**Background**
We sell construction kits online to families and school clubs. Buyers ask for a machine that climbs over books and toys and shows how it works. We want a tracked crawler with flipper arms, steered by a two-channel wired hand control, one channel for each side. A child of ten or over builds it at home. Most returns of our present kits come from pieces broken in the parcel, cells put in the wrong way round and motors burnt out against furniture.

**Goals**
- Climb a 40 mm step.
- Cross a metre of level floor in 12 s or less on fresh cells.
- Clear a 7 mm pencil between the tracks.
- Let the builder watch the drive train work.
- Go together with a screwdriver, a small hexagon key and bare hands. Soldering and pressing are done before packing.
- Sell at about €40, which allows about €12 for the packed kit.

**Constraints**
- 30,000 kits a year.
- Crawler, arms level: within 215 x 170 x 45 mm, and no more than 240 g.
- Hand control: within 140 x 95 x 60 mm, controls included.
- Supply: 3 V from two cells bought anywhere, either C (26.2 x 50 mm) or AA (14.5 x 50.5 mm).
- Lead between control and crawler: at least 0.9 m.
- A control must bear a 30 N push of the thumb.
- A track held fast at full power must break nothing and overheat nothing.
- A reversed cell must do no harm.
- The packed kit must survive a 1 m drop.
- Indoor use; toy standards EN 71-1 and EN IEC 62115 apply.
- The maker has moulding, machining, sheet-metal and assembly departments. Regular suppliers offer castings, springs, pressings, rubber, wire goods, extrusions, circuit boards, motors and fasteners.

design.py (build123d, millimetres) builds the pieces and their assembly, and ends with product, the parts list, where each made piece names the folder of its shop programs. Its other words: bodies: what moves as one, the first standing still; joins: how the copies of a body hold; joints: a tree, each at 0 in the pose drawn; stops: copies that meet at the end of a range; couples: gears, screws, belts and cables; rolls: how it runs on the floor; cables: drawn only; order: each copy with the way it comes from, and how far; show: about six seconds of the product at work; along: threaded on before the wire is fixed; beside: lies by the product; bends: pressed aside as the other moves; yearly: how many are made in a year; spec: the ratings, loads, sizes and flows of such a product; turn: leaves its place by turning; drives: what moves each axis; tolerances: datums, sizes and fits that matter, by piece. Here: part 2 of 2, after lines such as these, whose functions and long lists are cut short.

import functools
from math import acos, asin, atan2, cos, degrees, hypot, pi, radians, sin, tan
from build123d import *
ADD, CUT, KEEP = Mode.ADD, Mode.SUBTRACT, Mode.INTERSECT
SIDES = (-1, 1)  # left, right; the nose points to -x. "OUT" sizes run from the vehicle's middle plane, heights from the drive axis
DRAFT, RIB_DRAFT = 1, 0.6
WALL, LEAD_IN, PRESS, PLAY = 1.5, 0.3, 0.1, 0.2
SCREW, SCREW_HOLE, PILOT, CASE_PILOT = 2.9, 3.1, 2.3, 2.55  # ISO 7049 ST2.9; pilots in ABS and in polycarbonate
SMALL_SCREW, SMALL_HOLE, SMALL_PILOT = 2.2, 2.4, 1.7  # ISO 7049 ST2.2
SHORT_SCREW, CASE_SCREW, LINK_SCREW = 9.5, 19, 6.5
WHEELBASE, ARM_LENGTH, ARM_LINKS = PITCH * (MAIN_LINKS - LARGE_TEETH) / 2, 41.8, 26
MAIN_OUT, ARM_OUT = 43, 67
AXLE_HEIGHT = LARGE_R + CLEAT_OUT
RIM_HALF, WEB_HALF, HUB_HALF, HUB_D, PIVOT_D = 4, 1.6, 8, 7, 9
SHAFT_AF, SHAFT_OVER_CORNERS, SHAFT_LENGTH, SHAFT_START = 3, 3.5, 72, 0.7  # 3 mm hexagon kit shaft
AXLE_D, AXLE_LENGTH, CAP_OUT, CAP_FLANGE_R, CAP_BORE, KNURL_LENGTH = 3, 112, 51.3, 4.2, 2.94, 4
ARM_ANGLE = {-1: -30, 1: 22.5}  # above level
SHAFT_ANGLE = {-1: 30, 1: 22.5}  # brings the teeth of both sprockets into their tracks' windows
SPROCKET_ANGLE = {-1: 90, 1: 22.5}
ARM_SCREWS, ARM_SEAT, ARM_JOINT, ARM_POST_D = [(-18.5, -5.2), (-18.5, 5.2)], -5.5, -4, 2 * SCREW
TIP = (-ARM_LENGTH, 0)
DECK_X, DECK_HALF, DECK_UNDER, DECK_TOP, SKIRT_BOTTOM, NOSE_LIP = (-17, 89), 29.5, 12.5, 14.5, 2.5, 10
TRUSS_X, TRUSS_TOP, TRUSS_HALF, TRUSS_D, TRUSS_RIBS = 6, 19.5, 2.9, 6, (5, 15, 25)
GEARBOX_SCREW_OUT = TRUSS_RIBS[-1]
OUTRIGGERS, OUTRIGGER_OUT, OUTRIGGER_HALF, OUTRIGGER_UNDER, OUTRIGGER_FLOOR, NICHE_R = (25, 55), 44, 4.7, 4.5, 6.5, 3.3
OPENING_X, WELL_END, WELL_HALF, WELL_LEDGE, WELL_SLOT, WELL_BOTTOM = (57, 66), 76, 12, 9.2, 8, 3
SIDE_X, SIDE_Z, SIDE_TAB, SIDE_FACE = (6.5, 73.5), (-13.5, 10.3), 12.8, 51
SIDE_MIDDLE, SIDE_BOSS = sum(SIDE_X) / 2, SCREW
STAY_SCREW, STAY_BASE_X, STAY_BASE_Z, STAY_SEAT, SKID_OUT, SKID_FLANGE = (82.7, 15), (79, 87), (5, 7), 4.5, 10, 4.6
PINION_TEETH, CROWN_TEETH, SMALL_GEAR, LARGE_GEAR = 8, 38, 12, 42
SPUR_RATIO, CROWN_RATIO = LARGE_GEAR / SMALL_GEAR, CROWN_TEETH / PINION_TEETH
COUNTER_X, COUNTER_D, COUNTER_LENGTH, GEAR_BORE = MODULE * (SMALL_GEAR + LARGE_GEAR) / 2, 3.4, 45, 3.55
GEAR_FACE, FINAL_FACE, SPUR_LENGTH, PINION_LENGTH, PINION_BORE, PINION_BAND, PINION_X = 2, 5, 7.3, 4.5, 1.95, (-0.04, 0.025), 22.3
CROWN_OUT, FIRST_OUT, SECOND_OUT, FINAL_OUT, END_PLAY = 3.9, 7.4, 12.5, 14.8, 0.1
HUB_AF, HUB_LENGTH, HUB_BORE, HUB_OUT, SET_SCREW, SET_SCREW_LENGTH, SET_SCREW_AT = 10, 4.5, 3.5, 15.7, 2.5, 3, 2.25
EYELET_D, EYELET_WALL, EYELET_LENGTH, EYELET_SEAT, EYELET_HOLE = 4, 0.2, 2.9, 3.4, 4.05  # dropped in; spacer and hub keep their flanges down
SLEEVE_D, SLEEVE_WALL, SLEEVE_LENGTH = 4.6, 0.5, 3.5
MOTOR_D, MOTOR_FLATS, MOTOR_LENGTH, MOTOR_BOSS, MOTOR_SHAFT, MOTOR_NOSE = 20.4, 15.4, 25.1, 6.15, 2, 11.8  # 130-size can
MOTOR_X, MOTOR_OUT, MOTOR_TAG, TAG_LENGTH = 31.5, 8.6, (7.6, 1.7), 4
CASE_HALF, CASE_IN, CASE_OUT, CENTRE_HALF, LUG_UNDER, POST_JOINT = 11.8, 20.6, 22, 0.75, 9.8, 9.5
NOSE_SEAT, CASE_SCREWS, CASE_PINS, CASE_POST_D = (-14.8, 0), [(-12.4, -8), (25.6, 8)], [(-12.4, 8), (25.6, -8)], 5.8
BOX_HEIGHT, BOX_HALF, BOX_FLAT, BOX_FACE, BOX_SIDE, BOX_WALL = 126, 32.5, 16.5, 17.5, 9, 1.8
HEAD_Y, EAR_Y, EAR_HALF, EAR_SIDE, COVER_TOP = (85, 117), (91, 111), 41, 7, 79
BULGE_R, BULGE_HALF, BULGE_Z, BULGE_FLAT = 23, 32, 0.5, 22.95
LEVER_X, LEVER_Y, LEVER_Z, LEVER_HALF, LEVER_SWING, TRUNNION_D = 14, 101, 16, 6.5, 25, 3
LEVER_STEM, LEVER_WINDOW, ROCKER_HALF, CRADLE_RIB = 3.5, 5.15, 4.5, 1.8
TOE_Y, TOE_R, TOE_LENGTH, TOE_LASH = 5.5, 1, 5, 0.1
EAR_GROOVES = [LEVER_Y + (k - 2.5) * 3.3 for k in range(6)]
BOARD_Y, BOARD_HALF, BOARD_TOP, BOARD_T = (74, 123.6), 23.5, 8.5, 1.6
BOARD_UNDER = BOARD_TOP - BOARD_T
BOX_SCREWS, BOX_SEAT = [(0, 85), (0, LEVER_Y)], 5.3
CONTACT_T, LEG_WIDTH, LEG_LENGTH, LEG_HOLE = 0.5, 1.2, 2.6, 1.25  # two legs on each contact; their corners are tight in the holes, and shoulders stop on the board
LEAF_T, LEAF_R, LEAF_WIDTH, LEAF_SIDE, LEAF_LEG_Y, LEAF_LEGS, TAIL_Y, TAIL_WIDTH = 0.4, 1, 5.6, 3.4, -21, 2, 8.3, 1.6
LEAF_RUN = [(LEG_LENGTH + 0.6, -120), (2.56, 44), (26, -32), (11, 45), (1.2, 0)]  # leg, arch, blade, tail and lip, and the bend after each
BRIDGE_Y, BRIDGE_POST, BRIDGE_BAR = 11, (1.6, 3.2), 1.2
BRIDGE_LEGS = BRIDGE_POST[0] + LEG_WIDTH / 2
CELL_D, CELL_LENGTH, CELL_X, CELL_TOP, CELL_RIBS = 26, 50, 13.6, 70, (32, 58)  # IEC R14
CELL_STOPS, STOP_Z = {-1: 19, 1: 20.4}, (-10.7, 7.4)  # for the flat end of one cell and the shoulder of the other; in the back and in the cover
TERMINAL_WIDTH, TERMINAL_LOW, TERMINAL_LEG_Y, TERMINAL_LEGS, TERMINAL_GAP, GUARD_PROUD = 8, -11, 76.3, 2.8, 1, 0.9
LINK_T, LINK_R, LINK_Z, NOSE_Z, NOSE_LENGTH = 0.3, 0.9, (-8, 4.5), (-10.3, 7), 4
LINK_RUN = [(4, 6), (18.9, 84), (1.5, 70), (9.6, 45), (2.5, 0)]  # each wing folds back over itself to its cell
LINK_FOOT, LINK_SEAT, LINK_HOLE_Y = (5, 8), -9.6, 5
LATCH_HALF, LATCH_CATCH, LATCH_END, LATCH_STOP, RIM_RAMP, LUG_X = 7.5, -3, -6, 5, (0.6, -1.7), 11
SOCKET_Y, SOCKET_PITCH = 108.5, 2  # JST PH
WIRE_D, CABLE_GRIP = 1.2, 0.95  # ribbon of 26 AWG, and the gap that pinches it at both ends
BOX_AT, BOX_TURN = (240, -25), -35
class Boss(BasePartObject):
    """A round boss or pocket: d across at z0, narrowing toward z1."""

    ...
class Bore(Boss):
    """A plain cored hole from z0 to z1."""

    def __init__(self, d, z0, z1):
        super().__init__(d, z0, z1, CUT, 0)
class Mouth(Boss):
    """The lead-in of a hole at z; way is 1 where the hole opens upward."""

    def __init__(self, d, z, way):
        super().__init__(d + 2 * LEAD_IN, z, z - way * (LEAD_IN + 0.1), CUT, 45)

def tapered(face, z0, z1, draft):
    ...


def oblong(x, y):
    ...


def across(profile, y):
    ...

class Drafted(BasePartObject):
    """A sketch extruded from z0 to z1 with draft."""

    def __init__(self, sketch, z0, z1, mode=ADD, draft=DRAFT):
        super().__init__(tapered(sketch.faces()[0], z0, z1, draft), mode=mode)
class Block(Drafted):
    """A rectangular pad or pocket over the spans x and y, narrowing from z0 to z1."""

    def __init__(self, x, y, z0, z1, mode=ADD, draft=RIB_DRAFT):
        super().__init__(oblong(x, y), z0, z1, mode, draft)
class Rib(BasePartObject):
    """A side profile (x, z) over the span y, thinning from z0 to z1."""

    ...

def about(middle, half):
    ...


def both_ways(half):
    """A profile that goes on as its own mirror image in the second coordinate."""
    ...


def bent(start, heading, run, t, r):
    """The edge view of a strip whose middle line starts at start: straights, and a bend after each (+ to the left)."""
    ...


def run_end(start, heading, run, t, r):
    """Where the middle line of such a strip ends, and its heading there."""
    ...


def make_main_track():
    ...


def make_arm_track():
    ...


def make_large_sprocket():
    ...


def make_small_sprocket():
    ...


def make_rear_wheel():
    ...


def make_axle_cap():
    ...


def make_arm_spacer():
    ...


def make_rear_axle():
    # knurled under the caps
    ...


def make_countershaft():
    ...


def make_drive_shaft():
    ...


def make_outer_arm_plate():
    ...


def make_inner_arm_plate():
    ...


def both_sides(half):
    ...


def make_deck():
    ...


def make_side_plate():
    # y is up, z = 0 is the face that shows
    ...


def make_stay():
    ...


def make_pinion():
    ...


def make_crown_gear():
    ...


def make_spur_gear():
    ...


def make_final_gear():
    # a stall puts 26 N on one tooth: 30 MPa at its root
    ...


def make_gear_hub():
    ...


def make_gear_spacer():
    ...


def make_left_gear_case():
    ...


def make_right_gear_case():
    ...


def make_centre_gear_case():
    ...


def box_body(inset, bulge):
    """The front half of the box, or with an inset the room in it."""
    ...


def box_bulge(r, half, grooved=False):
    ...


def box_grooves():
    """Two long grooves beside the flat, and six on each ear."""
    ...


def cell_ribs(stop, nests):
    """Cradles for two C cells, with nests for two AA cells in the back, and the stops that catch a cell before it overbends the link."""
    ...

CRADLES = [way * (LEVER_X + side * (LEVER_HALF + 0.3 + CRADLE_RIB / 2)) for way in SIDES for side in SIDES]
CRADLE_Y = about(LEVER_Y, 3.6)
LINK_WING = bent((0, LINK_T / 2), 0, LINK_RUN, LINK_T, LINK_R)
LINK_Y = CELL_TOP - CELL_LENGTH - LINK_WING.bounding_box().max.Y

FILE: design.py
def make_box_back():
    with BuildPart() as room:
        add(box_body(BOX_WALL, False))
        add(cell_ribs(-STOP_Z[0], nests=True), mode=CUT)
    with BuildPart() as back:
        add(box_body(0, False))
        add([room.part, box_grooves()], mode=CUT)
        mirror(about=Plane.XY, mode=Mode.REPLACE)
        floor = BOX_WALL - BOX_FACE - 0.6
        with BuildPart(mode=Mode.PRIVATE) as inside:
            Block(about(0, 21), (CELL_TOP + CONTACT_T - 0.1, CELL_TOP + CONTACT_T + 1.5), floor, TERMINAL_HIGH)  # backs the terminals
            for way in SIDES:  # only a cell's pip passes between these to the plus terminal
                Block(about(way * (TERMINAL_WIDTH / 2 + 0.9) - CELL_X, 0.8), (CELL_TOP - GUARD_PROUD, CELL_TOP + 1), floor, TERMINAL_HIGH)
            for way in SIDES:  # plus and minus on the bay's floor
                for y, plus in ((CELL_TOP - 6, way < 0), (CELL_TOP - CELL_LENGTH + 6, way > 0)):
                    with Locations(*[Location((way * 12, y), turn) for turn in ((0, 90) if plus else (0,))]):
                        Block(about(0, 3), about(0, 0.7), floor, floor + 0.95, draft=10)
            Block(about(0, LINK_RUN[0][0]), (LINK_Y - 1.7, LINK_Y + 0.08), floor, LINK_Z[1])
            Block(about(0, 0.8), (LATCH_STOP, LINK_Y - 1), floor, LATCH_CATCH)  # stops the latch before it is overbent
            with Locations((0, LINK_Y + LINK_HOLE_Y)):
                Boss(4.6, floor, LINK_SEAT)
            with Locations(*BOX_SCREWS):
                Boss(7.4, floor, BOARD_UNDER)
            Block(about(0, CRADLES[2]), about(LEVER_Y, 1), floor, BOARD_UNDER - 1)
            for x in CRADLES:
                Block(about(x, CRADLE_RIB / 2 + 0.3), about(LEVER_Y, 6), floor, LEVER_Z)  # wide along the thumb's push
            for way in SIDES:
                for y in (BOARD_Y[0] + 4, BOARD_Y[1] - 4):  # rests for the board's corners
                    Block((way * 21.4, way * 23.4), about(y, 2.5), floor, BOARD_UNDER)
                for y in (12, 45, 82, 121):  # keys that locate cover and head
                    Block((way * (BOX_HALF - BOX_WALL - 1.5), way * (BOX_HALF - BOX_WALL + 0.4)), about(y, 0.75), floor, 0)
                    Block((way * (BOX_HALF - BOX_WALL - 1.3), way * (BOX_HALF - BOX_WALL - 0.1)), about(y, 0.58), 0, 1.5, draft=3)
            add([box_body(BOX_WALL / 2, False).mirror(Plane.XY).fuse(Solid.make_box(2 * EAR_HALF, BOX_HEIGHT, LEVER_Z + 1, Plane((-EAR_HALF, 0, 0))))], mode=KEEP)
        add(inside.part)
        with Locations(*BOX_SCREWS):
            Boss(5, -BOX_FACE, BOX_SEAT, CUT)
            Bore(SMALL_HOLE, BOX_SEAT, BOARD_UNDER)
        with Locations((0, LINK_Y + LINK_HOLE_Y)):
            Bore(SMALL_PILOT, floor, LINK_SEAT)
        with Locations(Location((0, LEVER_Y, LEVER_Z), (0, 90, 0))):
            Bore(TRUNNION_D + PLAY, -EAR_HALF, EAR_HALF)
        with Locations(Location((0, 0, (LATCH_CATCH + LATCH_END - 0.4) / 2), (-90, 0, 0))):
            Block(about(0, LATCH_HALF + 0.5), about(0, (LATCH_CATCH - LATCH_END + 0.6) / 2), -1, BOX_WALL + 1, CUT)
        with BuildSketch(Plane.YZ):  # leads the latch's point in
            Polygon((RIM_RAMP[0], 0), (BOX_WALL + 0.1, RIM_RAMP[1]), (BOX_WALL + 0.1, 0), align=None)
        extrude(amount=LATCH_HALF + 0.5, both=True, mode=CUT)
        Block(about(0, 2 * WIRE_D + 0.2), (BOX_HEIGHT - 3, BOX_HEIGHT + 1), 0, -CABLE_GRIP / 2, CUT)
    return back.part


def make_box_head():
    with BuildPart() as room:
        add(box_body(BOX_WALL, True))
        for x in CRADLES:
            Block(about(x, CRADLE_RIB / 2 + 0.05), CRADLE_Y, BULGE_R + 1, LEVER_Z, CUT)
        with Locations(Location((0, LEVER_Y, LEVER_Z), (0, 90, 0))):
            Boss(TRUNNION_D + PLAY, CRADLES[1] - 1.1, 1.1 - CRADLES[1], draft=0)
        with Locations(*BOX_SCREWS):
            Boss(4.7, BULGE_R + 1, BOARD_TOP, CUT)
    with BuildPart() as head:
        add(box_body(0, False))
        add(box_grooves(), mode=CUT)
        add(box_bulge(BULGE_R, BULGE_HALF, grooved=True))
        split(bisect_by=Plane.XY.offset(BULGE_FLAT), keep=Keep.BOTTOM)
        with Locations(*[(way * EAR_HALF, y) for way in SIDES for y in EAR_GROOVES]):  # the ears' grooves run on down their sides
            Block(about(0, 1), about(0, 0.78), EAR_SIDE + 0.5, 1.6, CUT, 1.5)
        add(room.part, mode=CUT)
        Block(about(0, EAR_HALF), (-1, COVER_TOP + 0.3), BULGE_R + 2, -1, CUT)
        for way in SIDES:
            Block(about(way * LEVER_X, LEVER_HALF + 0.25), about(LEVER_Y, LEVER_WINDOW), BULGE_R + 1, LEVER_Z, CUT)
        with Locations(*BOX_SCREWS):
            Bore(SMALL_PILOT, BOARD_TOP, BOX_SEAT + SHORT_SCREW + 0.8)
            Mouth(SMALL_PILOT, BOARD_TOP, -1)
        Block(about(0, 2 * WIRE_D + 0.2), (BOX_HEIGHT - 3, BOX_HEIGHT + 1), 0, CABLE_GRIP / 2, CUT)
    return head.part


def latch_notch():
    return tapered(oblong(about(0, LATCH_HALF + 1.2), (-1, 2.4)), BOX_FACE + 1, -1, RIB_DRAFT)


def make_cell_cover():
    ceiling = BOX_FACE - BOX_WALL
    with BuildPart() as room:
        add(box_body(BOX_WALL, False))
        add(cell_ribs(STOP_Z[1], nests=False), mode=CUT)
    with BuildPart() as cover:
        add(box_body(0, False))
        add([room.part, box_grooves()], mode=CUT)
        with BuildSketch(Plane.YZ):
            Polygon((COVER_TOP - 0.1, 0), (COVER_TOP - 0.3, BULGE_R), (BOX_HEIGHT + 1, BULGE_R), (BOX_HEIGHT + 1, 0), align=None)
        extrude(amount=EAR_HALF + 1, both=True, mode=CUT)
        for way in SIDES:  # tongues that hook under the head
            Block(about(way * 9, 3), (COVER_TOP - 3, COVER_TOP + 1.8), ceiling - 0.05, ceiling - 1.35)
            Block(about(way * 9, 3), (COVER_TOP - 3, COVER_TOP - 0.2), ceiling + 0.1, ceiling - 0.1)
        add(latch_notch(), mode=CUT)
        with BuildSketch(Plane.YZ):  # the latch: a finger presses it in through the notch
            Polygon((2.3, ceiling + 0.5), (1.95, LATCH_CATCH), (1.05, LATCH_CATCH), (1.05, LATCH_CATCH - 0.6), (2.8, LATCH_END), (3.3, LATCH_END), (3.9, ceiling + 0.5), align=None)
        with BuildPart():
            extrude(cover.pending_faces, LATCH_HALF, both=True)
            Block(about(0, LATCH_HALF), (0, 5), BOX_FACE, LATCH_END - 1, KEEP)
        with Locations(*[Location((way * LUG_X, 0), 90) for way in SIDES]):  # lugs bear on the back's foot wall, so the cover can't slide off its tongues
            Rib([(1.2, ceiling + 0.5), (1.2, 0), (BOX_WALL + 0.15, 0), (2.9, -2.8), (3.9, -2.8), (4.2, ceiling + 0.5)], about(0, 0.8), ceiling + 0.5, -3)
        with Locations((0, 69)):
            Boss(12.5, BOX_FACE, BOX_FACE - 0.3, CUT, 20)  # round recess
    return cover.part


# A leaf at rest presses its bridge with 0.7 N and centres the lever. It leaves the bridge at 2 degrees of the lever and meets its pad at 17;
# at the stop the lip presses with 0.9 N and the paddle takes 1.3 N
LEAF_START = (LEAF_LEG_Y, -LEG_LENGTH)


def on_leaf(straight, y, r=0):
    """The height over the board of the middle of a round of radius r that touches this straight of the leaf at y."""
    start, heading = run_end(LEAF_START, 90, LEAF_RUN[:straight], LEAF_T, LEAF_R)
    return start.Y + (y - start.X) * tan(radians(heading)) + (LEAF_T / 2 + r) / cos(radians(heading))


def cut_legs(width, spacing, z0, z1):
    """What is cut from a strip's end to leave two legs."""
    edges = [-width, *about(-spacing, LEG_WIDTH / 2), *about(spacing, LEG_WIDTH / 2), width]
    return [Solid.extrude(oblong(x, about(0, 1)).translate((0, 0, z0)), (0, 0, z1 - z0)) for x in zip(edges[::2], edges[1::2])]


def make_contact_leaf():
    # z = 0 is the board's face, y = 0 the lever's axis; the narrow tail yields once the lip is on its pad
    with BuildPart() as leaf:
        extrude(Plane.YZ * bent(LEAF_START, 90, LEAF_RUN, LEAF_T, LEAF_R), LEAF_WIDTH / 2, both=True)
        with Locations((0, LEAF_LEG_Y)):
            add(cut_legs(LEAF_WIDTH, LEAF_LEGS, -LEG_LENGTH, 0), mode=CUT)
        with Locations(*[(way * (TAIL_WIDTH + LEAF_WIDTH) / 2, TAIL_Y + 10) for way in SIDES]):
            Box(LEAF_WIDTH, 20, 20, mode=CUT)
    return leaf.part


BRIDGE_UNDER = on_leaf(3, BRIDGE_Y - CONTACT_T / 2)
BRIDGE_OUTLINE = both_sides([
    (BRIDGE_POST[1], BRIDGE_UNDER + BRIDGE_BAR), (BRIDGE_POST[1], 0), (BRIDGE_POST[0] + LEG_WIDTH, 0), (BRIDGE_POST[0] + LEG_WIDTH, -LEG_LENGTH),
    (BRIDGE_POST[0], -LEG_LENGTH), (BRIDGE_POST[0], BRIDGE_UNDER)])


def make_contact_bridge():
    # its shoulders stand on the board and set the leaf's height
    with BuildPart() as bridge:
        with BuildSketch(Plane.XZ):
            Polygon(*BRIDGE_OUTLINE, align=None)
        extrude(amount=CONTACT_T / 2, both=True)
    return bridge.part


TERMINAL_HIGH = BOARD_UNDER - TERMINAL_GAP - 2 * CONTACT_T
TERMINAL_RUN = [(TERMINAL_HIGH - TERMINAL_LOW, -90), (TERMINAL_LEG_Y - CELL_TOP - 3.5 * CONTACT_T, 90), (TERMINAL_GAP - CONTACT_T + LEG_LENGTH, 0)]


def make_cell_terminal():
    # only its shoulders touch the board, on its own copper
    with BuildPart() as terminal:
        extrude(Plane.YZ * bent((CELL_TOP + CONTACT_T / 2, TERMINAL_LOW), 90, TERMINAL_RUN, CONTACT_T, CONTACT_T), TERMINAL_WIDTH / 2, both=True)
        with Locations((0, TERMINAL_LEG_Y)):
            add(cut_legs(TERMINAL_WIDTH, TERMINAL_LEGS, BOARD_UNDER, BOARD_UNDER + LEG_LENGTH), mode=CUT)
    return terminal.part


LINK_FOOT_RUN = [(LINK_Z[0] - LINK_SEAT - LINK_R - LINK_T, 90), (LINK_FOOT[1] - LINK_R - LINK_T, 0)]


def make_cell_link():
    # y = 0 is its back; the two wings press the cells against the terminals, and their wide noses meet an AA cell wherever it lies in the bay
    *before, (length, angle), tip = LINK_RUN
    nose = run_end((0, LINK_T / 2), 0, [*before, (length - NOSE_LENGTH, 0)], LINK_T, LINK_R)
    with BuildPart() as link:
        extrude(Plane.XY.offset(LINK_Z[0]) * LINK_WING, LINK_Z[1] - LINK_Z[0], dir=(0, 0, 1))
        extrude(Plane.XY.offset(NOSE_Z[0]) * bent(*nose, [(NOSE_LENGTH, angle), tip], LINK_T, LINK_R), NOSE_Z[1] - NOSE_Z[0], dir=(0, 0, 1))
        mirror(about=Plane.YZ)
        extrude(Plane.YZ * bent((LINK_T / 2, LINK_Z[0]), -90, LINK_FOOT_RUN, LINK_T, LINK_R), LINK_FOOT[0] / 2, both=True)
        with Locations((0, LINK_HOLE_Y)):
            Bore(SMALL_HOLE, LINK_SEAT - 1, LINK_SEAT + 1)
    return link.part


TOE_DROP = LEVER_Z - BOARD_TOP - on_leaf(2, TOE_Y, TOE_R + TOE_LASH)
PADDLE = (10, 18, 3.4)


def make_lever():
    # z is its axis; x points toward the thumb, y up
    root, end, half = PADDLE
    with BuildPart() as lever:
        with BuildSketch(mode=Mode.PRIVATE) as outline:
            Polygon(*both_ways([(end, half), (root + 1.2, half), (root - 0.8, LEVER_STEM / 2), (1.4, LEVER_STEM / 2), (1.2, ROCKER_HALF - 1.5), (0.6, ROCKER_HALF), (-1.3, ROCKER_HALF), (-1.6, 0)]), align=None)
            fillet(outline.vertices().group_by(Axis.X)[-1], 1.6)
            with Locations(*[(x, way * (half + 0.25)) for x in (12.6, 14.8) for way in SIDES], (end + 0.25, 0)):
                Circle(0.6, mode=CUT)
        for way in SIDES:
            Drafted(outline.sketch, 0, way * LEVER_HALF, draft=RIB_DRAFT)
            with BuildSketch(mode=Mode.PRIVATE) as toe:  # each toe lies over the free end of one leaf, at the axis's height, where friction can't hold it
                SlotCenterPoint((-TOE_DROP, way * (TOE_Y - 2)), (-TOE_DROP, way * TOE_Y), 2 * (TOE_R + 0.01))
            Drafted(toe.sketch, 0, way * TOE_LENGTH, draft=RIB_DRAFT)
            Boss(TRUNNION_D, way * (LEVER_HALF - 0.5), way * (LEVER_HALF + 0.3 + CRADLE_RIB), draft=0)
            with Locations(((root + end) / 2 + 0.2, 0)):
                Boss(3.4, way * LEVER_HALF, way * 0.8, CUT)
    return lever.part


LEAVES = [Location((way * LEVER_X, LEVER_Y, BOARD_TOP), turn) * Pos(-LEAF_SIDE, 0) for way in SIDES for turn in (0, 180)]
BRIDGES = [place * Pos(0, BRIDGE_Y) for place in LEAVES]
TERMINALS = [Pos(way * CELL_X, 0) for way in SIDES]


def leg_holes(places, spacing, y=0):
    return [tuple((place * Pos(way * spacing, y)).position)[:2] for place in places for way in SIDES]


LEAF_HOLES, BRIDGE_HOLES, TERMINAL_HOLES = leg_holes(LEAVES, LEAF_LEGS, LEAF_LEG_Y), leg_holes(BRIDGES, BRIDGE_LEGS), leg_holes(TERMINALS, TERMINAL_LEGS, TERMINAL_LEG_Y)
SOCKET_HOLES = [((k - 1.5) * SOCKET_PITCH, SOCKET_Y) for k in range(4)]
BOARD_SLOT, SOCKET_HOLE = (CRADLE_RIB + 0.7, 12.4), 0.75


def make_contact_board():
    with BuildPart() as board:
        with BuildSketch():
            with Locations((0, sum(BOARD_Y) / 2)):
                RectangleRounded(2 * BOARD_HALF, BOARD_Y[1] - BOARD_Y[0], 1)
            with Locations(*[(x, LEVER_Y) for x in CRADLES if abs(x) < LEVER_X]):
                RectangleRounded(*BOARD_SLOT, 0.5, mode=CUT)
            with Locations(*[(x + 1.5 * (1 if x > 0 else -1), LEVER_Y) for x in CRADLES if abs(x) > LEVER_X]):
                RectangleRounded(BOARD_SLOT[0] + 3, BOARD_SLOT[1], 0.5, mode=CUT)
            for holes, d in ((BOX_SCREWS, SMALL_HOLE), (LEAF_HOLES + BRIDGE_HOLES + TERMINAL_HOLES, LEG_HOLE), (SOCKET_HOLES, SOCKET_HOLE)):
                with Locations(*holes):
                    Circle(d / 2, mode=CUT)
        extrude(amount=BOARD_T)
    return board.part


# Bought parts

def tapping_screw(d, length):
    head, height = 1.9 * d, 0.83 * d
    with BuildPart() as screw:
        with BuildSketch(Plane.XZ):
            with BuildLine():
                Polyline((0, height), (0, -length), (0.1 * d, -length), (d / 2, 0.8 * d - length), (d / 2, 0), (head / 2, 0), (head / 2, 0.5 * height))
                ThreePointArc((head / 2, 0.5 * height), (0.3 * head, 0.87 * height), (0, height))
            make_face()
        revolve(axis=Axis.Z)
        with Locations(*[Location((0, 0), turn) for turn in (0, 90)]):
            add(across(both_sides([(0.55 * d, height), (0.15 * d, 0.3 * height)]), about(0, 0.11 * d)), mode=CUT)
    return screw.part


def make_set_screw():
    with BuildPart() as screw:
        with BuildSketch(Plane.XZ):
            Polygon((0, 0), (SET_SCREW / 2, 0), (SET_SCREW / 2, 0.35 - SET_SCREW_LENGTH), (SET_SCREW / 2 - 0.35, -SET_SCREW_LENGTH), (0, -SET_SCREW_LENGTH), align=None)
        revolve(axis=Axis.Z)
        with BuildSketch():
            RegularPolygon(0.65, 6, major_radius=False)
        extrude(amount=-1.2, mode=CUT)
    return screw.part


def make_eyelet():
    with BuildPart() as eyelet:
        Boss(6, -EYELET_WALL, 0, draft=0)
        Boss(EYELET_D, 0, EYELET_LENGTH - EYELET_WALL, draft=0)
        Bore(EYELET_D - 2 * EYELET_WALL, -EYELET_WALL, EYELET_LENGTH)
    return eyelet.part


TAGS = [(way * MOTOR_TAG[0], -way * MOTOR_TAG[1]) for way in SIDES]
TAG_END = -MOTOR_LENGTH - TAG_LENGTH


def make_motor():
    with BuildPart() as can:
        with BuildSketch():
            Circle(MOTOR_D / 2)
            Rectangle(MOTOR_D, MOTOR_FLATS, mode=KEEP)
        extrude(amount=-MOTOR_LENGTH)
        fillet(can.edges().group_by(Axis.Z)[-1], 0.6)
        Boss(MOTOR_BOSS, 1.6, -MOTOR_LENGTH - 2.1, draft=0)
        for x, y in TAGS:
            with Locations(Location((x, y, -MOTOR_LENGTH - TAG_LENGTH / 2), degrees(atan2(y, x)))):
                Box(0.3, 1.6, TAG_LENGTH)
        Bore(MOTOR_SHAFT + 0.05, 1.6, -MOTOR_LENGTH - 0.5)
    return can.part


def make_motor_rotor():
    with BuildPart() as rotor:
        Boss(MOTOR_SHAFT, MOTOR_NOSE, -MOTOR_LENGTH - 0.4, draft=0)
        chamfer(rotor.edges().group_by(Axis.Z)[-1], LEAD_IN)
    return rotor.part


def make_capacitor():
    with BuildPart() as capacitor:
        Cylinder(2.4, 2)
        fillet(capacitor.edges().filter_by(GeomType.CIRCLE), 0.7)
        Cylinder(0.25, 2 * hypot(*MOTOR_TAG) - 0.3, rotation=(0, 90, 0))
    return capacitor.part


def make_cell():
    with BuildPart() as cell:
        Boss(CELL_D, 0, CELL_LENGTH - 1.6, draft=0)
        fillet(cell.edges().filter_by(GeomType.CIRCLE), 0.8)
        Boss(7, CELL_LENGTH - 1.6, CELL_LENGTH, draft=0)
    return cell.part


def make_socket():
    # z = 0 is the board's underside, y = 0 the row of pins
    with BuildPart() as socket:
        with Locations((0, 2.45, -2.4)):
            Box(9.9, 7.6, 4.8)
        with Locations((0, 4, -2.4)):
            Box(8.8, 5.5, 3.6, mode=CUT)
        with Locations((0, 4, -4.5)):
            Box(5, 5.5, 1, mode=CUT)
        with Locations(*[(x, 0, 1.2) for x, _ in SOCKET_HOLES]):
            Box(0.5, 0.5, 2.4)
    return socket.part


def make_plug():
    with BuildPart() as plug:
        with Locations((0, 4.65, -2.4)):
            Box(8.85, 6.8, 3.6)
        with Locations((0, 4.65, -4.5)):
            Box(4.8, 6.8, 0.6)
        with Locations((0, 7.65, -2.5)):
            Box(9.8, 0.8, 4.6)
    return plug.part


# Places

NOSE_UP = degrees(atan2(-ARM_LENGTH * sin(radians(ARM_ANGLE[-1])), WHEELBASE + ARM_LENGTH * cos(radians(ARM_ANGLE[-1]))))
VEHICLE = Pos(WHEELBASE, 0, AXLE_HEIGHT) * Rot(0, NOSE_UP, 0) * Pos(-WHEELBASE, 0, 0)
BOX = Pos(*BOX_AT) * Rot(0, 0, BOX_TURN) * Rot(90, 0, 0)


def side(way, out, x=0, turn=0):
    """A place on one side of the vehicle, z outward."""
    return VEHICLE * Pos(x, way * out) * Rot(-way * 90, 0, 0) * Rot(0, 0, turn)


def arm(way):
    return side(way, ARM_OUT, turn=way * ARM_ANGLE[way])


def mesh(wheel_angle, toward):
    """The angle of a small gear that lies in the direction toward from a large one."""
    return toward + 180 + 180 / SMALL_GEAR - (wheel_angle - toward) * SPUR_RATIO


SECOND_ANGLE = {way: mesh(SHAFT_ANGLE[way], 0) for way in SIDES}
FIRST_ANGLE = {way: mesh(SECOND_ANGLE[way], 180) for way in SIDES}
CROWN_ANGLE = {way: mesh(FIRST_ANGLE[way], 0) for way in SIDES}
PINION_ANGLE = {way: -(CROWN_ANGLE[way] + 180 / CROWN_TEETH) * CROWN_RATIO for way in SIDES}


def motor(way):
    """z along the shaft, toward the nose; the flats stand upright."""
    return side(way, MOTOR_OUT, MOTOR_X) * Rot(0, -90, 0) * Rot(0, 0, 90)


def lever_place(way):
    return BOX * Pos(way * LEVER_X, LEVER_Y, LEVER_Z) * Rot(0, -90, 0)


UP = Rot(180, 0, 0)  # a screw driven from below

if __name__ == "__main__":
    side_plate, main_track, arm_track = make_side_plate(), make_main_track(), make_arm_track()
    large_sprocket, small_sprocket, rear_wheel, axle_cap = make_large_sprocket(), make_small_sprocket(), make_rear_wheel(), make_axle_cap()
    outer_plate, inner_plate, arm_spacer, drive_shaft = make_outer_arm_plate(), make_inner_arm_plate(), make_arm_spacer(), make_drive_shaft()
    pinion, crown_gear, spur_gear, final_gear, gear_hub, gear_spacer = make_pinion(), make_crown_gear(), make_spur_gear(), make_final_gear(), make_gear_hub(), make_gear_spacer()
    can, rotor, capacitor, eyelet, set_screw, cell = make_motor(), make_motor_rotor(), make_capacitor(), make_eyelet(), make_set_screw(), make_cell()
    lever, leaf, bridge, terminal = make_lever(), make_contact_leaf(), make_contact_bridge(), make_cell_terminal()
    screw, case_screw, box_screw = tapping_screw(SCREW, SHORT_SCREW), tapping_screw(SCREW, CASE_SCREW), tapping_screw(SMALL_SCREW, SHORT_SCREW)
    assembly = Compound(children=[
        VEHICLE * make_deck(),  # Deck-1
        *[VEHICLE * Pos(SIDE_MIDDLE, way * SIDE_FACE) * Rot(0, 0, 90 + way * 90) * Rot(90, 0, 0) * side_plate for way in SIDES],  # Side plate
        *[VEHICLE * Pos(x, way * OUTRIGGER_OUT, OUTRIGGER_FLOOR) * screw for way in SIDES for x in OUTRIGGERS],  # Black screw
        VEHICLE * make_stay(),  # Stay-1
        *[VEHICLE * Pos(STAY_SCREW[0], way * STAY_SCREW[1], STAY_SEAT) * UP * screw for way in SIDES],  # Deck screw
        *[VEHICLE * Pos(TRUSS_X, way * GEARBOX_SCREW_OUT, LUG_UNDER) * UP * screw for way in SIDES],  # Deck screw
        side(-1, 0) * make_centre_gear_case(),  # Centre gear case-1
        side(-1, 0) * make_left_gear_case(),  # Left gear case-1
        side(1, 0) * make_right_gear_case(),  # Right gear case-1
        *[side(way, CASE_OUT) * Pos(x, -way * z) * case_screw for way in SIDES for x, z in CASE_SCREWS],  # Case screw
        *[side(way, EYELET_SEAT) * UP * eyelet for way in SIDES],  # Eyelet
        *[side(way, CASE_IN) * eyelet for way in SIDES],  # Eyelet
        side(-1, -COUNTER_LENGTH / 2, COUNTER_X) * make_countershaft(),  # Countershaft-1
        *[motor(way) * can for way in SIDES],  # Motor
        *[motor(way) * rotor for way in SIDES],  # Motor rotor
        *[motor(way) * Location((0, 0, TAG_END + 0.6), degrees(atan2(TAGS[1][1], TAGS[1][0]))) * capacitor for way in SIDES],  # Capacitor
        *[motor(way) * Location((0, 0, MOTOR_X - PINION_X - PINION_LENGTH), 90 + PINION_ANGLE[way]) * pinion for way in SIDES],  # Pinion
        *[side(way, CROWN_OUT, COUNTER_X, CROWN_ANGLE[way]) * crown_gear for way in SIDES],  # Crown gear
        *[side(way, FIRST_OUT, 0, FIRST_ANGLE[way]) * spur_gear for way in SIDES],  # Spur gear
        *[side(way, SECOND_OUT, COUNTER_X, SECOND_ANGLE[way]) * spur_gear for way in SIDES],  # Spur gear
        *[side(way, FINAL_OUT, 0, SHAFT_ANGLE[way]) * final_gear for way in SIDES],  # Final gear
        *[side(way, FIRST_OUT - END_PLAY - SLEEVE_LENGTH) * gear_spacer for way in SIDES],  # Gear spacer
        *[side(way, HUB_OUT, 0, SHAFT_ANGLE[way]) * gear_hub for way in SIDES],  # Gear hub
        *[side(way, HUB_OUT + SET_SCREW_AT, 0, SHAFT_ANGLE[way]) * Pos(0, SHAFT_AF / 2 + SET_SCREW_LENGTH) * Rot(-90, 0, 0) * set_screw for way in SIDES],  # Set screw
        *[side(way, SHAFT_START, 0, SHAFT_ANGLE[way]) * drive_shaft for way in SIDES],  # Drive shaft
        *[side(way, MAIN_OUT, 0, SPROCKET_ANGLE[way]) * large_sprocket for way in SIDES],  # Large sprocket
        side(-1, -AXLE_LENGTH / 2, WHEELBASE) * make_rear_axle(),  # Rear axle-1
        *[side(way, MAIN_OUT, WHEELBASE, 22) * rear_wheel for way in SIDES],  # Rear wheel
        *[side(way, CAP_OUT, WHEELBASE) * axle_cap for way in SIDES],  # Axle cap
        *[side(way, MAIN_OUT, WHEELBASE) * main_track for way in SIDES],  # Main track
        *[side(way, MAIN_OUT + HUB_HALF + 0.1) * arm_spacer for way in SIDES],  # Arm spacer
        *[arm(way) * small_sprocket for way in SIDES],  # Small sprocket
        *[arm(way) * Pos(*TIP) * large_sprocket for way in SIDES],  # Large sprocket
        *[arm(way) * outer_plate for way in SIDES],  # Outer arm plate
        *[arm(way) * inner_plate for way in SIDES],  # Inner arm plate
        *[arm(way) * Pos(x, y, ARM_SEAT) * UP * screw for way in SIDES for x, y in ARM_SCREWS],  # Black screw
        *[arm(way) * arm_track for way in SIDES],  # Arm track
        BOX * make_box_back(),  # Box back-1
        BOX * make_box_head(),  # Box head-1
        BOX * make_cell_cover(),  # Cell cover-1
        *[BOX * Pos(x, y, BOX_SEAT) * UP * box_screw for x, y in BOX_SCREWS],  # Box screw
        *[lever_place(way) * lever for way in SIDES],  # Lever
        BOX * Pos(0, 0, BOARD_UNDER) * make_contact_board(),  # Contact board-1
        *[BOX * place * leaf for place in LEAVES],  # Contact leaf
        *[BOX * place * bridge for place in BRIDGES],  # Contact bridge
        *[BOX * place * terminal for place in TERMINALS],  # Cell terminal
        BOX * Pos(0, LINK_Y) * make_cell_link(),  # Cell link-1
        BOX * Pos(0, LINK_Y + LINK_HOLE_Y, LINK_SEAT + LINK_T) * tapping_screw(SMALL_SCREW, LINK_SCREW),  # Link screw-1
        *[BOX * Pos(way * CELL_X, CELL_TOP - CELL_LENGTH / 2) * Rot(way * 90, 0, 0) * Pos(0, 0, -CELL_LENGTH / 2) * cell for way in SIDES],  # Cell
        BOX * Pos(0, SOCKET_Y, BOARD_UNDER) * make_socket(),  # Socket-1
        BOX * Pos(0, SOCKET_Y, BOARD_UNDER) * make_plug(),  # Plug-1
    ])

NAMES = {-1: "left", 1: "right"}
YELLOW, WHEEL_ORANGE, BOX_ORANGE, BLACK, WHITE = "#f9c400 plastic", "#e8480f plastic", "#ff7d0a plastic", "#1c1d1f plastic", "#f1efe6 plastic"


def made(name, material, finish, **more):
    return {name: {"folder": name.lower().replace(" ", "_"), "material": material, "finish": finish, **more}}


def at(place, *point):
    return [round(v, 3) for v in (place * Pos(*point)).position]


def along(place, *way):
    return [round(v, 4) for v in (place * Pos(*way)).position - place.position]


def copies(way, *names):
    """The copies on one side: ("Spur gear", 2) is the second pair's."""
    return [f"{name}-{2 * pair - (way < 0)}" for name, pair in (n if isinstance(n, tuple) else (n, 1) for n in names)]


def one(way, name):
    return copies(way, name)[0]


def pairs(way, name, first):
    return [f"{name}-{first + (way + 1) + k}" for k in (0, 1)]


def hinge(name, on, moves, place, **more):
    return {"name": name, "type": "hinge", "on": on, "moves": moves, "at": at(place, 0, 0, 0), "axis": [0, -1, 0], **more}


def put(names, way, travel):
    return {"put": [names] if isinstance(names, str) else names, "from": list(way), "travel": travel}


AHEAD, ASTERN, ABOVE, BELOW = (along(VEHICLE, *way) for way in ((-1, 0, 0), (1, 0, 0), (0, 0, 1), (0, 0, -1)))
bodies, joins, joints, couples, stops, drives = {"frame": []}, [], [], [], [], []
gearbox_steps, arm_groups, running_gear = [], [], []

for way, name in NAMES.items():
    out, first, second, tip = (0, way, 0), one(way, "Spur gear"), one(way, ("Spur gear", 2)), one(way, ("Large sprocket", 2))
    bodies |= {
        f"{name} shaft": copies(way, "Drive shaft", "Final gear", "Gear hub", "Set screw", "Large sprocket", "Arm spacer", "Small sprocket"),
        f"{name} second spur": [second], f"{name} first spur": [first], f"{name} crown": copies(way, "Crown gear"), f"{name} rotor": copies(way, "Motor rotor", "Pinion"),
        f"{name} rear wheel": copies(way, "Rear wheel"),
        f"{name} arm": copies(way, "Outer arm plate", "Inner arm plate", "Arm track") + pairs(way, "Black screw", 5), f"{name} tip": [tip],
        f"{name} lever": copies(way, "Lever")}
    joins += [[*copies(way, *pair), how] for *pair, how in (
        ("Pinion", "Motor rotor", "press"), ("Large sprocket", "Drive shaft", "press"), ("Small sprocket", "Drive shaft", "press"), ("Capacitor", "Motor", "solder"))]
    joins += [[one(way, "Axle cap"), "Rear axle-1", "press"], [one(way, "Motor"), f"{name.title()} gear case-1", "snap"]]
    joints += [
        hinge(f"{name} drive", "frame", f"{name} shaft", side(way, MAIN_OUT)),
        hinge(f"{name} second spur", "frame", f"{name} second spur", side(way, SECOND_OUT + 1, COUNTER_X)),
        hinge(f"{name} first spur", "frame", f"{name} first spur", side(way, FIRST_OUT + 1)),
        hinge(f"{name} crown", "frame", f"{name} crown", side(way, CROWN_OUT + 1, COUNTER_X)),
        hinge(f"{name} rotor", "frame", f"{name} rotor", motor(way), axis=AHEAD),
        hinge(f"{name} rear wheel", "frame", f"{name} rear wheel", side(way, MAIN_OUT, WHEELBASE)),
        # an arm swings with what its track meets. The hubs' drag under the stretched track, about 7 N mm, bears its own 5 N mm and turns it with the shaft, but can't prop the nose
        hinge(f"{name} arm", "frame", f"{name} arm", arm(way), axis=[0, 1, 0], holds_by="load", posed=True),
        hinge(f"{name} tip", f"{name} arm", f"{name} tip", arm(way) * Pos(*TIP)),
        hinge(f"{name} lever", "frame", f"{name} lever", lever_place(way), axis=along(BOX, -1, 0, 0), range=[-LEVER_SWING, LEVER_SWING], holds_by="hand")]
    stops += [{"joint": f"{name} lever", "at": end * LEVER_SWING, "between": [one(way, "Lever"), "Box head-1"]} for end in SIDES]
    couples += [
        {"follows": f"{name} second spur", "drive": f"{name} drive", "ratio": -SPUR_RATIO, "between": [second, one(way, "Final gear")]},
        {"follows": f"{name} first spur", "drive": f"{name} second spur", "ratio": -SPUR_RATIO, "between": [first, second]},
        {"follows": f"{name} crown", "drive": f"{name} first spur", "ratio": -SPUR_RATIO, "between": [one(way, "Crown gear"), first]},
        {"follows": f"{name} rotor", "drive": f"{name} crown", "ratio": way * CROWN_RATIO, "between": copies(way, "Pinion", "Crown gear")},
        {"follows": f"{name} rear wheel", "drive": f"{name} drive", "between": copies(way, "Rear wheel", "Large sprocket"), "belt": one(way, "Main track")},
        {"follows": f"{name} tip", "drive": f"{name} drive", "between": [tip, one(way, "Small sprocket")], "belt": one(way, "Arm track")}]
    # at 3 V on the motor's tags: 0.8 mN m running and 3.5 stalled, x 203.7 x 0.58; 12,300 rpm / 203.7. Through cells and ribbon it stalls at 0.27 N m
    drives += [{"joint": f"{name} drive", "by": copies(way, "Motor", "Motor rotor"), "rated": 0.095, "peak": 0.4, "speed": 360}]
    gearbox_steps += [
        {"group": f"{name} motor", "steps": [{"put": copies(way, "Motor", "Motor rotor")}, put(copies(way, "Pinion"), AHEAD, 12), put(copies(way, "Capacitor"), ASTERN, 6)]},
        {"group": f"{name} case", "steps": [{"put": [f"{name.title()} gear case-1"]}, put(copies(way, ("Eyelet", 2)), (0, -way, 0), 20)]},
        {"group": f"{name} shaft", "steps": [
            {"put": copies(way, "Drive shaft")}, put(copies(way, "Gear hub"), (0, -way, 0), 25),
            put(copies(way, "Set screw"), along(side(way, 0, 0, SHAFT_ANGLE[way]), 0, 1, 0), 10), put(copies(way, "Final gear"), (0, -way, 0), 25)]},
        *[put(copies(way, piece), out, 30) for piece in ("Eyelet", "Crown gear", "Gear spacer", "Spur gear", ("Spur gear", 2))],
        put(f"@{name} shaft", out, 30), put(f"@{name} case", out, 70), put(pairs(way, "Case screw", 1), out, 25), put(f"@{name} motor", ASTERN, 45)]
    arm_groups += [{"group": f"{name} arm", "steps": [
        {"put": copies(way, "Outer arm plate")}, put([one(way, "Small sprocket"), tip], (0, -way, 0), 20), put(copies(way, "Inner arm plate"), (0, -way, 0), 15),
        put(pairs(way, "Black screw", 5), (0, -way, 0), 15), put(copies(way, "Arm track"), out, 25)]}]
    running_gear += [  # a track is stretched over its wheels from the side
        put(copies(way, "Large sprocket", "Rear wheel"), out, 45), put(copies(way, "Axle cap"), out, 10), put(copies(way, "Side plate"), out, 20),
        put(pairs(way, "Black screw", 1), ABOVE, 20), put(copies(way, "Main track"), out, 45), put(copies(way, "Arm spacer"), out, 25), put(f"@{name} arm", out, 25)]

FRONT, BACK, BOX_UP = along(BOX, 0, 0, 1), along(BOX, 0, 0, -1), along(BOX, 0, 1, 0)
LEAF_COPIES, BRIDGE_COPIES = ([f"Contact {part}-{k + 1}" for k in range(4)] for part in ("leaf", "bridge"))
TERMINAL_COPIES = ["Cell terminal-1", "Cell terminal-2"]
joins += [[copy, "Contact board-1", "solder"] for copy in LEAF_COPIES + BRIDGE_COPIES + TERMINAL_COPIES + ["Socket-1"]]
joins += [["Plug-1", "Socket-1", "press"], ["Cell cover-1", "Box back-1", "snap"]]


def core(k, colour):
    """One core of the ribbon, from its motor's tag to the plug."""
    way, lane = (-1 if k < 2 else 1), (k - 1.5) * WIRE_D
    tag = Vector(*max((at(motor(way), x, y, TAG_END + 0.3) for x, y in TAGS), key=lambda p: p[2] * (1 if k in (0, 3) else -1)))
    height = STAY_BASE_Z[1] + WIRE_D / 2
    leaving = (0.7, -way * 0.7, 0) if k in (0, 3) else (0.7, -way * 0.2, 0.7)
    tail = [(WELL_END - 1, height, 0), (DECK_X[1] + 6, height, 0), (104, 4.5, -10), (113.5, 8, 62), (127.5, 33.5, 44), (150, 44.5, 19), (181, 53.5, 15)]  # x, z, slope
    run = [(list(tag), along(VEHICLE, *leaving)), *[(at(VEHICLE, x, lane, z), along(VEHICLE * Rot(0, -slope, 0), 1, 0, 0)) for x, z, slope in tail],
           (at(BOX, lane, BOX_HEIGHT - 22, -38), BOX_UP), (at(BOX, lane, BOX_HEIGHT + 8, -8), FRONT),
           (at(BOX, lane, BOX_HEIGHT + 1, 0), along(BOX, 0, -1, 0)), (at(BOX, lane, BOX_HEIGHT - 2, 0), along(BOX, 0, -1, 0)),
           (at(BOX, SOCKET_HOLES[k][0], SOCKET_Y + 8, BOARD_UNDER - 2.4), along(BOX, 0, -1, 0))]
    return {"d": WIRE_D, "finish": f"{colour} plastic", "through": [["frame", point, heading] for point, heading in run]}


ARM_DROP, ARM_FLIP = ARM_ANGLE[1] - ARM_ANGLE[-1], 195

product = {
    "name": "With two-channel wired control",
    "yearly": 30000,
    "pieces": {
        **made("Deck", "ABS", YELLOW), **made("Side plate", "ABS", YELLOW), **made("Stay", "ABS", YELLOW),
        **made("Axle cap", "ABS", YELLOW), **made("Arm spacer", "ABS", YELLOW), **made("Outer arm plate", "ABS", YELLOW), **made("Inner arm plate", "ABS", YELLOW),
        **made("Large sprocket", "acetal (POM)", WHEEL_ORANGE), **made("Small sprocket", "acetal (POM)", WHEEL_ORANGE), **made("Rear wheel", "acetal (POM)", WHEEL_ORANGE),
        **made("Main track", "TPE", "black rubber"), **made("Arm track", "TPE", "black rubber"),
        **made("Left gear case", "PC", "clear"), **made("Right gear case", "PC", "clear"), **made("Centre gear case", "PC", "clear"),
        **made("Pinion", "acetal (POM)", WHITE), **made("Crown gear", "acetal (POM)", WHITE), **made("Spur gear", "acetal (POM)", WHITE), **made("Final gear", "acetal (POM)", WHITE),
        **made("Gear hub", "brass C260", "brass"), **made("Gear spacer", "brass C260", "brass"),
        **made("Drive shaft", "steel C45", "zinc steel"), **made("Countershaft", "steel C45", "zinc steel"), **made("Rear axle", "steel C45", "zinc steel"),
        **made("Box back", "ABS", BOX_ORANGE), **made("Box head", "ABS", BOX_ORANGE), **made("Cell cover", "ABS", BOX_ORANGE), **made("Lever", "ABS", BLACK),
        **made("Contact board", "FR4", "green"), **made("Contact leaf", "phosphor bronze", "nickel", flexible=True), **made("Contact bridge", "brass C260", "nickel"),
        **made("Cell terminal", "brass C260", "nickel"), **made("Cell link", "phosphor bronze", "nickel", flexible=True),
        "Motor": {"bought": "DC motor 130 size 3 V 12300 rpm, stall 2.1 A", "finish": "zinc steel", "material": "steel", "grams": 17},
        "Motor rotor": {"bought": "DC motor 130 size 3 V 12300 rpm, stall 2.1 A", "finish": "steel", "material": "steel", "grams": 0.9},
        "Capacitor": {"bought": "ceramic disc capacitor 100 nF 50 V", "finish": "#c9822f plastic", "material": "ceramic", "grams": 0.2},
        "Eyelet": {"bought": "drawn eyelet 4 x 0.2 x 2.9, flange 6", "finish": "brass", "material": "brass", "grams": 0.1},
        "Cell": {"bought": "alkaline C cell LR14 1.5 V", "finish": "#26303c paint", "material": "steel", "grams": 66},
        "Socket": {"bought": "socket JST S4B-PH-K, 4 pins 2 A", "finish": WHITE, "material": "PA6", "grams": 0.3},
        "Plug": {"bought": "plug JST PHR-4, 4 pins 2 A", "finish": WHITE, "material": "PA6", "grams": 0.3},
        "Set screw": {"bought": "ISO4026 M2.5x3"},  # with a locking patch
        "Black screw": {"bought": "TAPPING 2.9x9.5", "finish": "blackened steel"}, "Deck screw": {"bought": "TAPPING 2.9x9.5", "finish": "zinc steel"},
        "Case screw": {"bought": "TAPPING 2.9x19", "finish": "zinc steel"}, "Box screw": {"bought": "TAPPING 2.2x9.5", "finish": "zinc steel"}, "Link screw": {"bought": "TAPPING 2.2x6.5", "finish": "zinc steel"}},
    "bodies": bodies, "joins": joins, "joints": joints, "stops": stops, "couples": couples, "drives": drives,
    "bends": [[leaf_copy, f"Lever-{k // 2 + 1}"] for k, leaf_copy in enumerate(LEAF_COPIES)],
    # each side has its own motor and rolls on its track, which the wheel named here carries; it steers by their difference
    "rolls": {"along": [-1, 0, 0], "wheels": [[f"{name} rear wheel", one(way, "Rear wheel")] for way, name in NAMES.items()], "driven_by": "left rear wheel"},
    "beside": ["Box back-1"],
    # One rail: two C cells in series, 3 V; 0.4 A on the level, 2.4 A with both motors stalled. Cell terminals -> a resettable fuse for each motor
    # (holds 0.5 A, trips at 1 A, below the 1.2 A that each motor draws when both are stalled) -> the two leaves of its lever -> socket, plug and ribbon (1.4 A a core at most) -> each motor's tags, bridged by 100 nF.
    # A lever that is let go puts both leads on minus: this is the stop. The ribbon is 1 m long and is drawn shorter
    "cables": [core(k, colour) for k, colour in enumerate(("#22307e", "#f2c230", "#d0281e", "white"))],
    "order": [
        {"group": "gearbox", "steps": [{"put": ["Centre gear case-1"]}, put("Countershaft-1", (0, -1, 0), 50), *gearbox_steps]},
        *arm_groups,
        {"group": "board", "steps": [
            {"put": ["Contact board-1"]}, put(LEAF_COPIES, FRONT, 8), put(BRIDGE_COPIES, FRONT, 10), put(TERMINAL_COPIES + ["Socket-1"], BACK, 8), put("Plug-1", BOX_UP, 10)]},
        {"put": ["Deck-1"]}, put("@gearbox", BELOW, 25), put(["Deck screw-3", "Deck screw-4"], BELOW, 25),
        put("Stay-1", BELOW, 15), put(["Deck screw-1", "Deck screw-2"], BELOW, 15), put("Rear axle-1", (0, -1, 0), 90),
        *running_gear,
        put("Box back-1", BOX_UP, 20), put("Cell link-1", FRONT, 20), put("Link screw-1", FRONT, 20), put("@board", FRONT, 30), put(["Lever-1", "Lever-2"], FRONT, 15),
        put("Box head-1", FRONT, 35), put(["Box screw-1", "Box screw-2"], BACK, 35), put(["Cell-1", "Cell-2"], FRONT, 30),
        {"put": ["Cell cover-1"], "turn": {"at": at(BOX, 0, COVER_TOP, BOX_FACE), "axis": along(BOX, -1, 0, 0), "angle": 8}, "path": [along(BOX, 0, -3, 0), along(BOX, 0, 0, 25)]}],
    "show": [
        {"move": {"left lever": LEVER_SWING, "right lever": LEVER_SWING}, "seconds": 0.3},
        {"move": {"left drive": ARM_DROP, "right drive": ARM_DROP, "right arm": -ARM_DROP}, "seconds": 0.2, "steady": True},
        {"move": {"left drive": 400, "right drive": 400}, "seconds": 1.2, "steady": True},
        {"move": {"left lever": -LEVER_SWING, "right lever": 0}, "seconds": 0.3},
        {"move": {"left drive": 400 - ARM_FLIP, "left arm": ARM_FLIP}, "seconds": 0.9, "steady": True},
        {"move": {"left lever": LEVER_SWING, "right lever": LEVER_SWING}, "seconds": 0.3},
        {"move": {"left drive": 400, "right drive": 400 + ARM_FLIP, "left arm": 0}, "seconds": 0.9, "steady": True},
        {"move": {"left drive": 700, "right drive": 700 + ARM_FLIP}, "seconds": 1, "steady": True},
        {"move": {"left lever": 0, "right lever": -LEVER_SWING}, "seconds": 0.3},
        {"move": {"right drive": 700 + ARM_FLIP - 2 * ARM_DROP, "right arm": ARM_DROP}, "seconds": 0.5, "steady": True},
        {"move": {"right lever": 0}, "seconds": 0.3}],
    # the pinion drives by its press fit alone, so its bore is gauged
    "tolerances": {"Pinion": {"features": [{"at": [0, 0, PINION_LENGTH / 2], "size": list(PINION_BAND)}]}},
    "spec": {"grams": 414, "volts": 3, "size": [None, 154, None],
             "loads": [load for name in NAMES.values() for load in ({"joint": f"{name} lever", "newtons": 30}, {"joint": f"{name} drive", "newton_metres": 0.27})]},
}
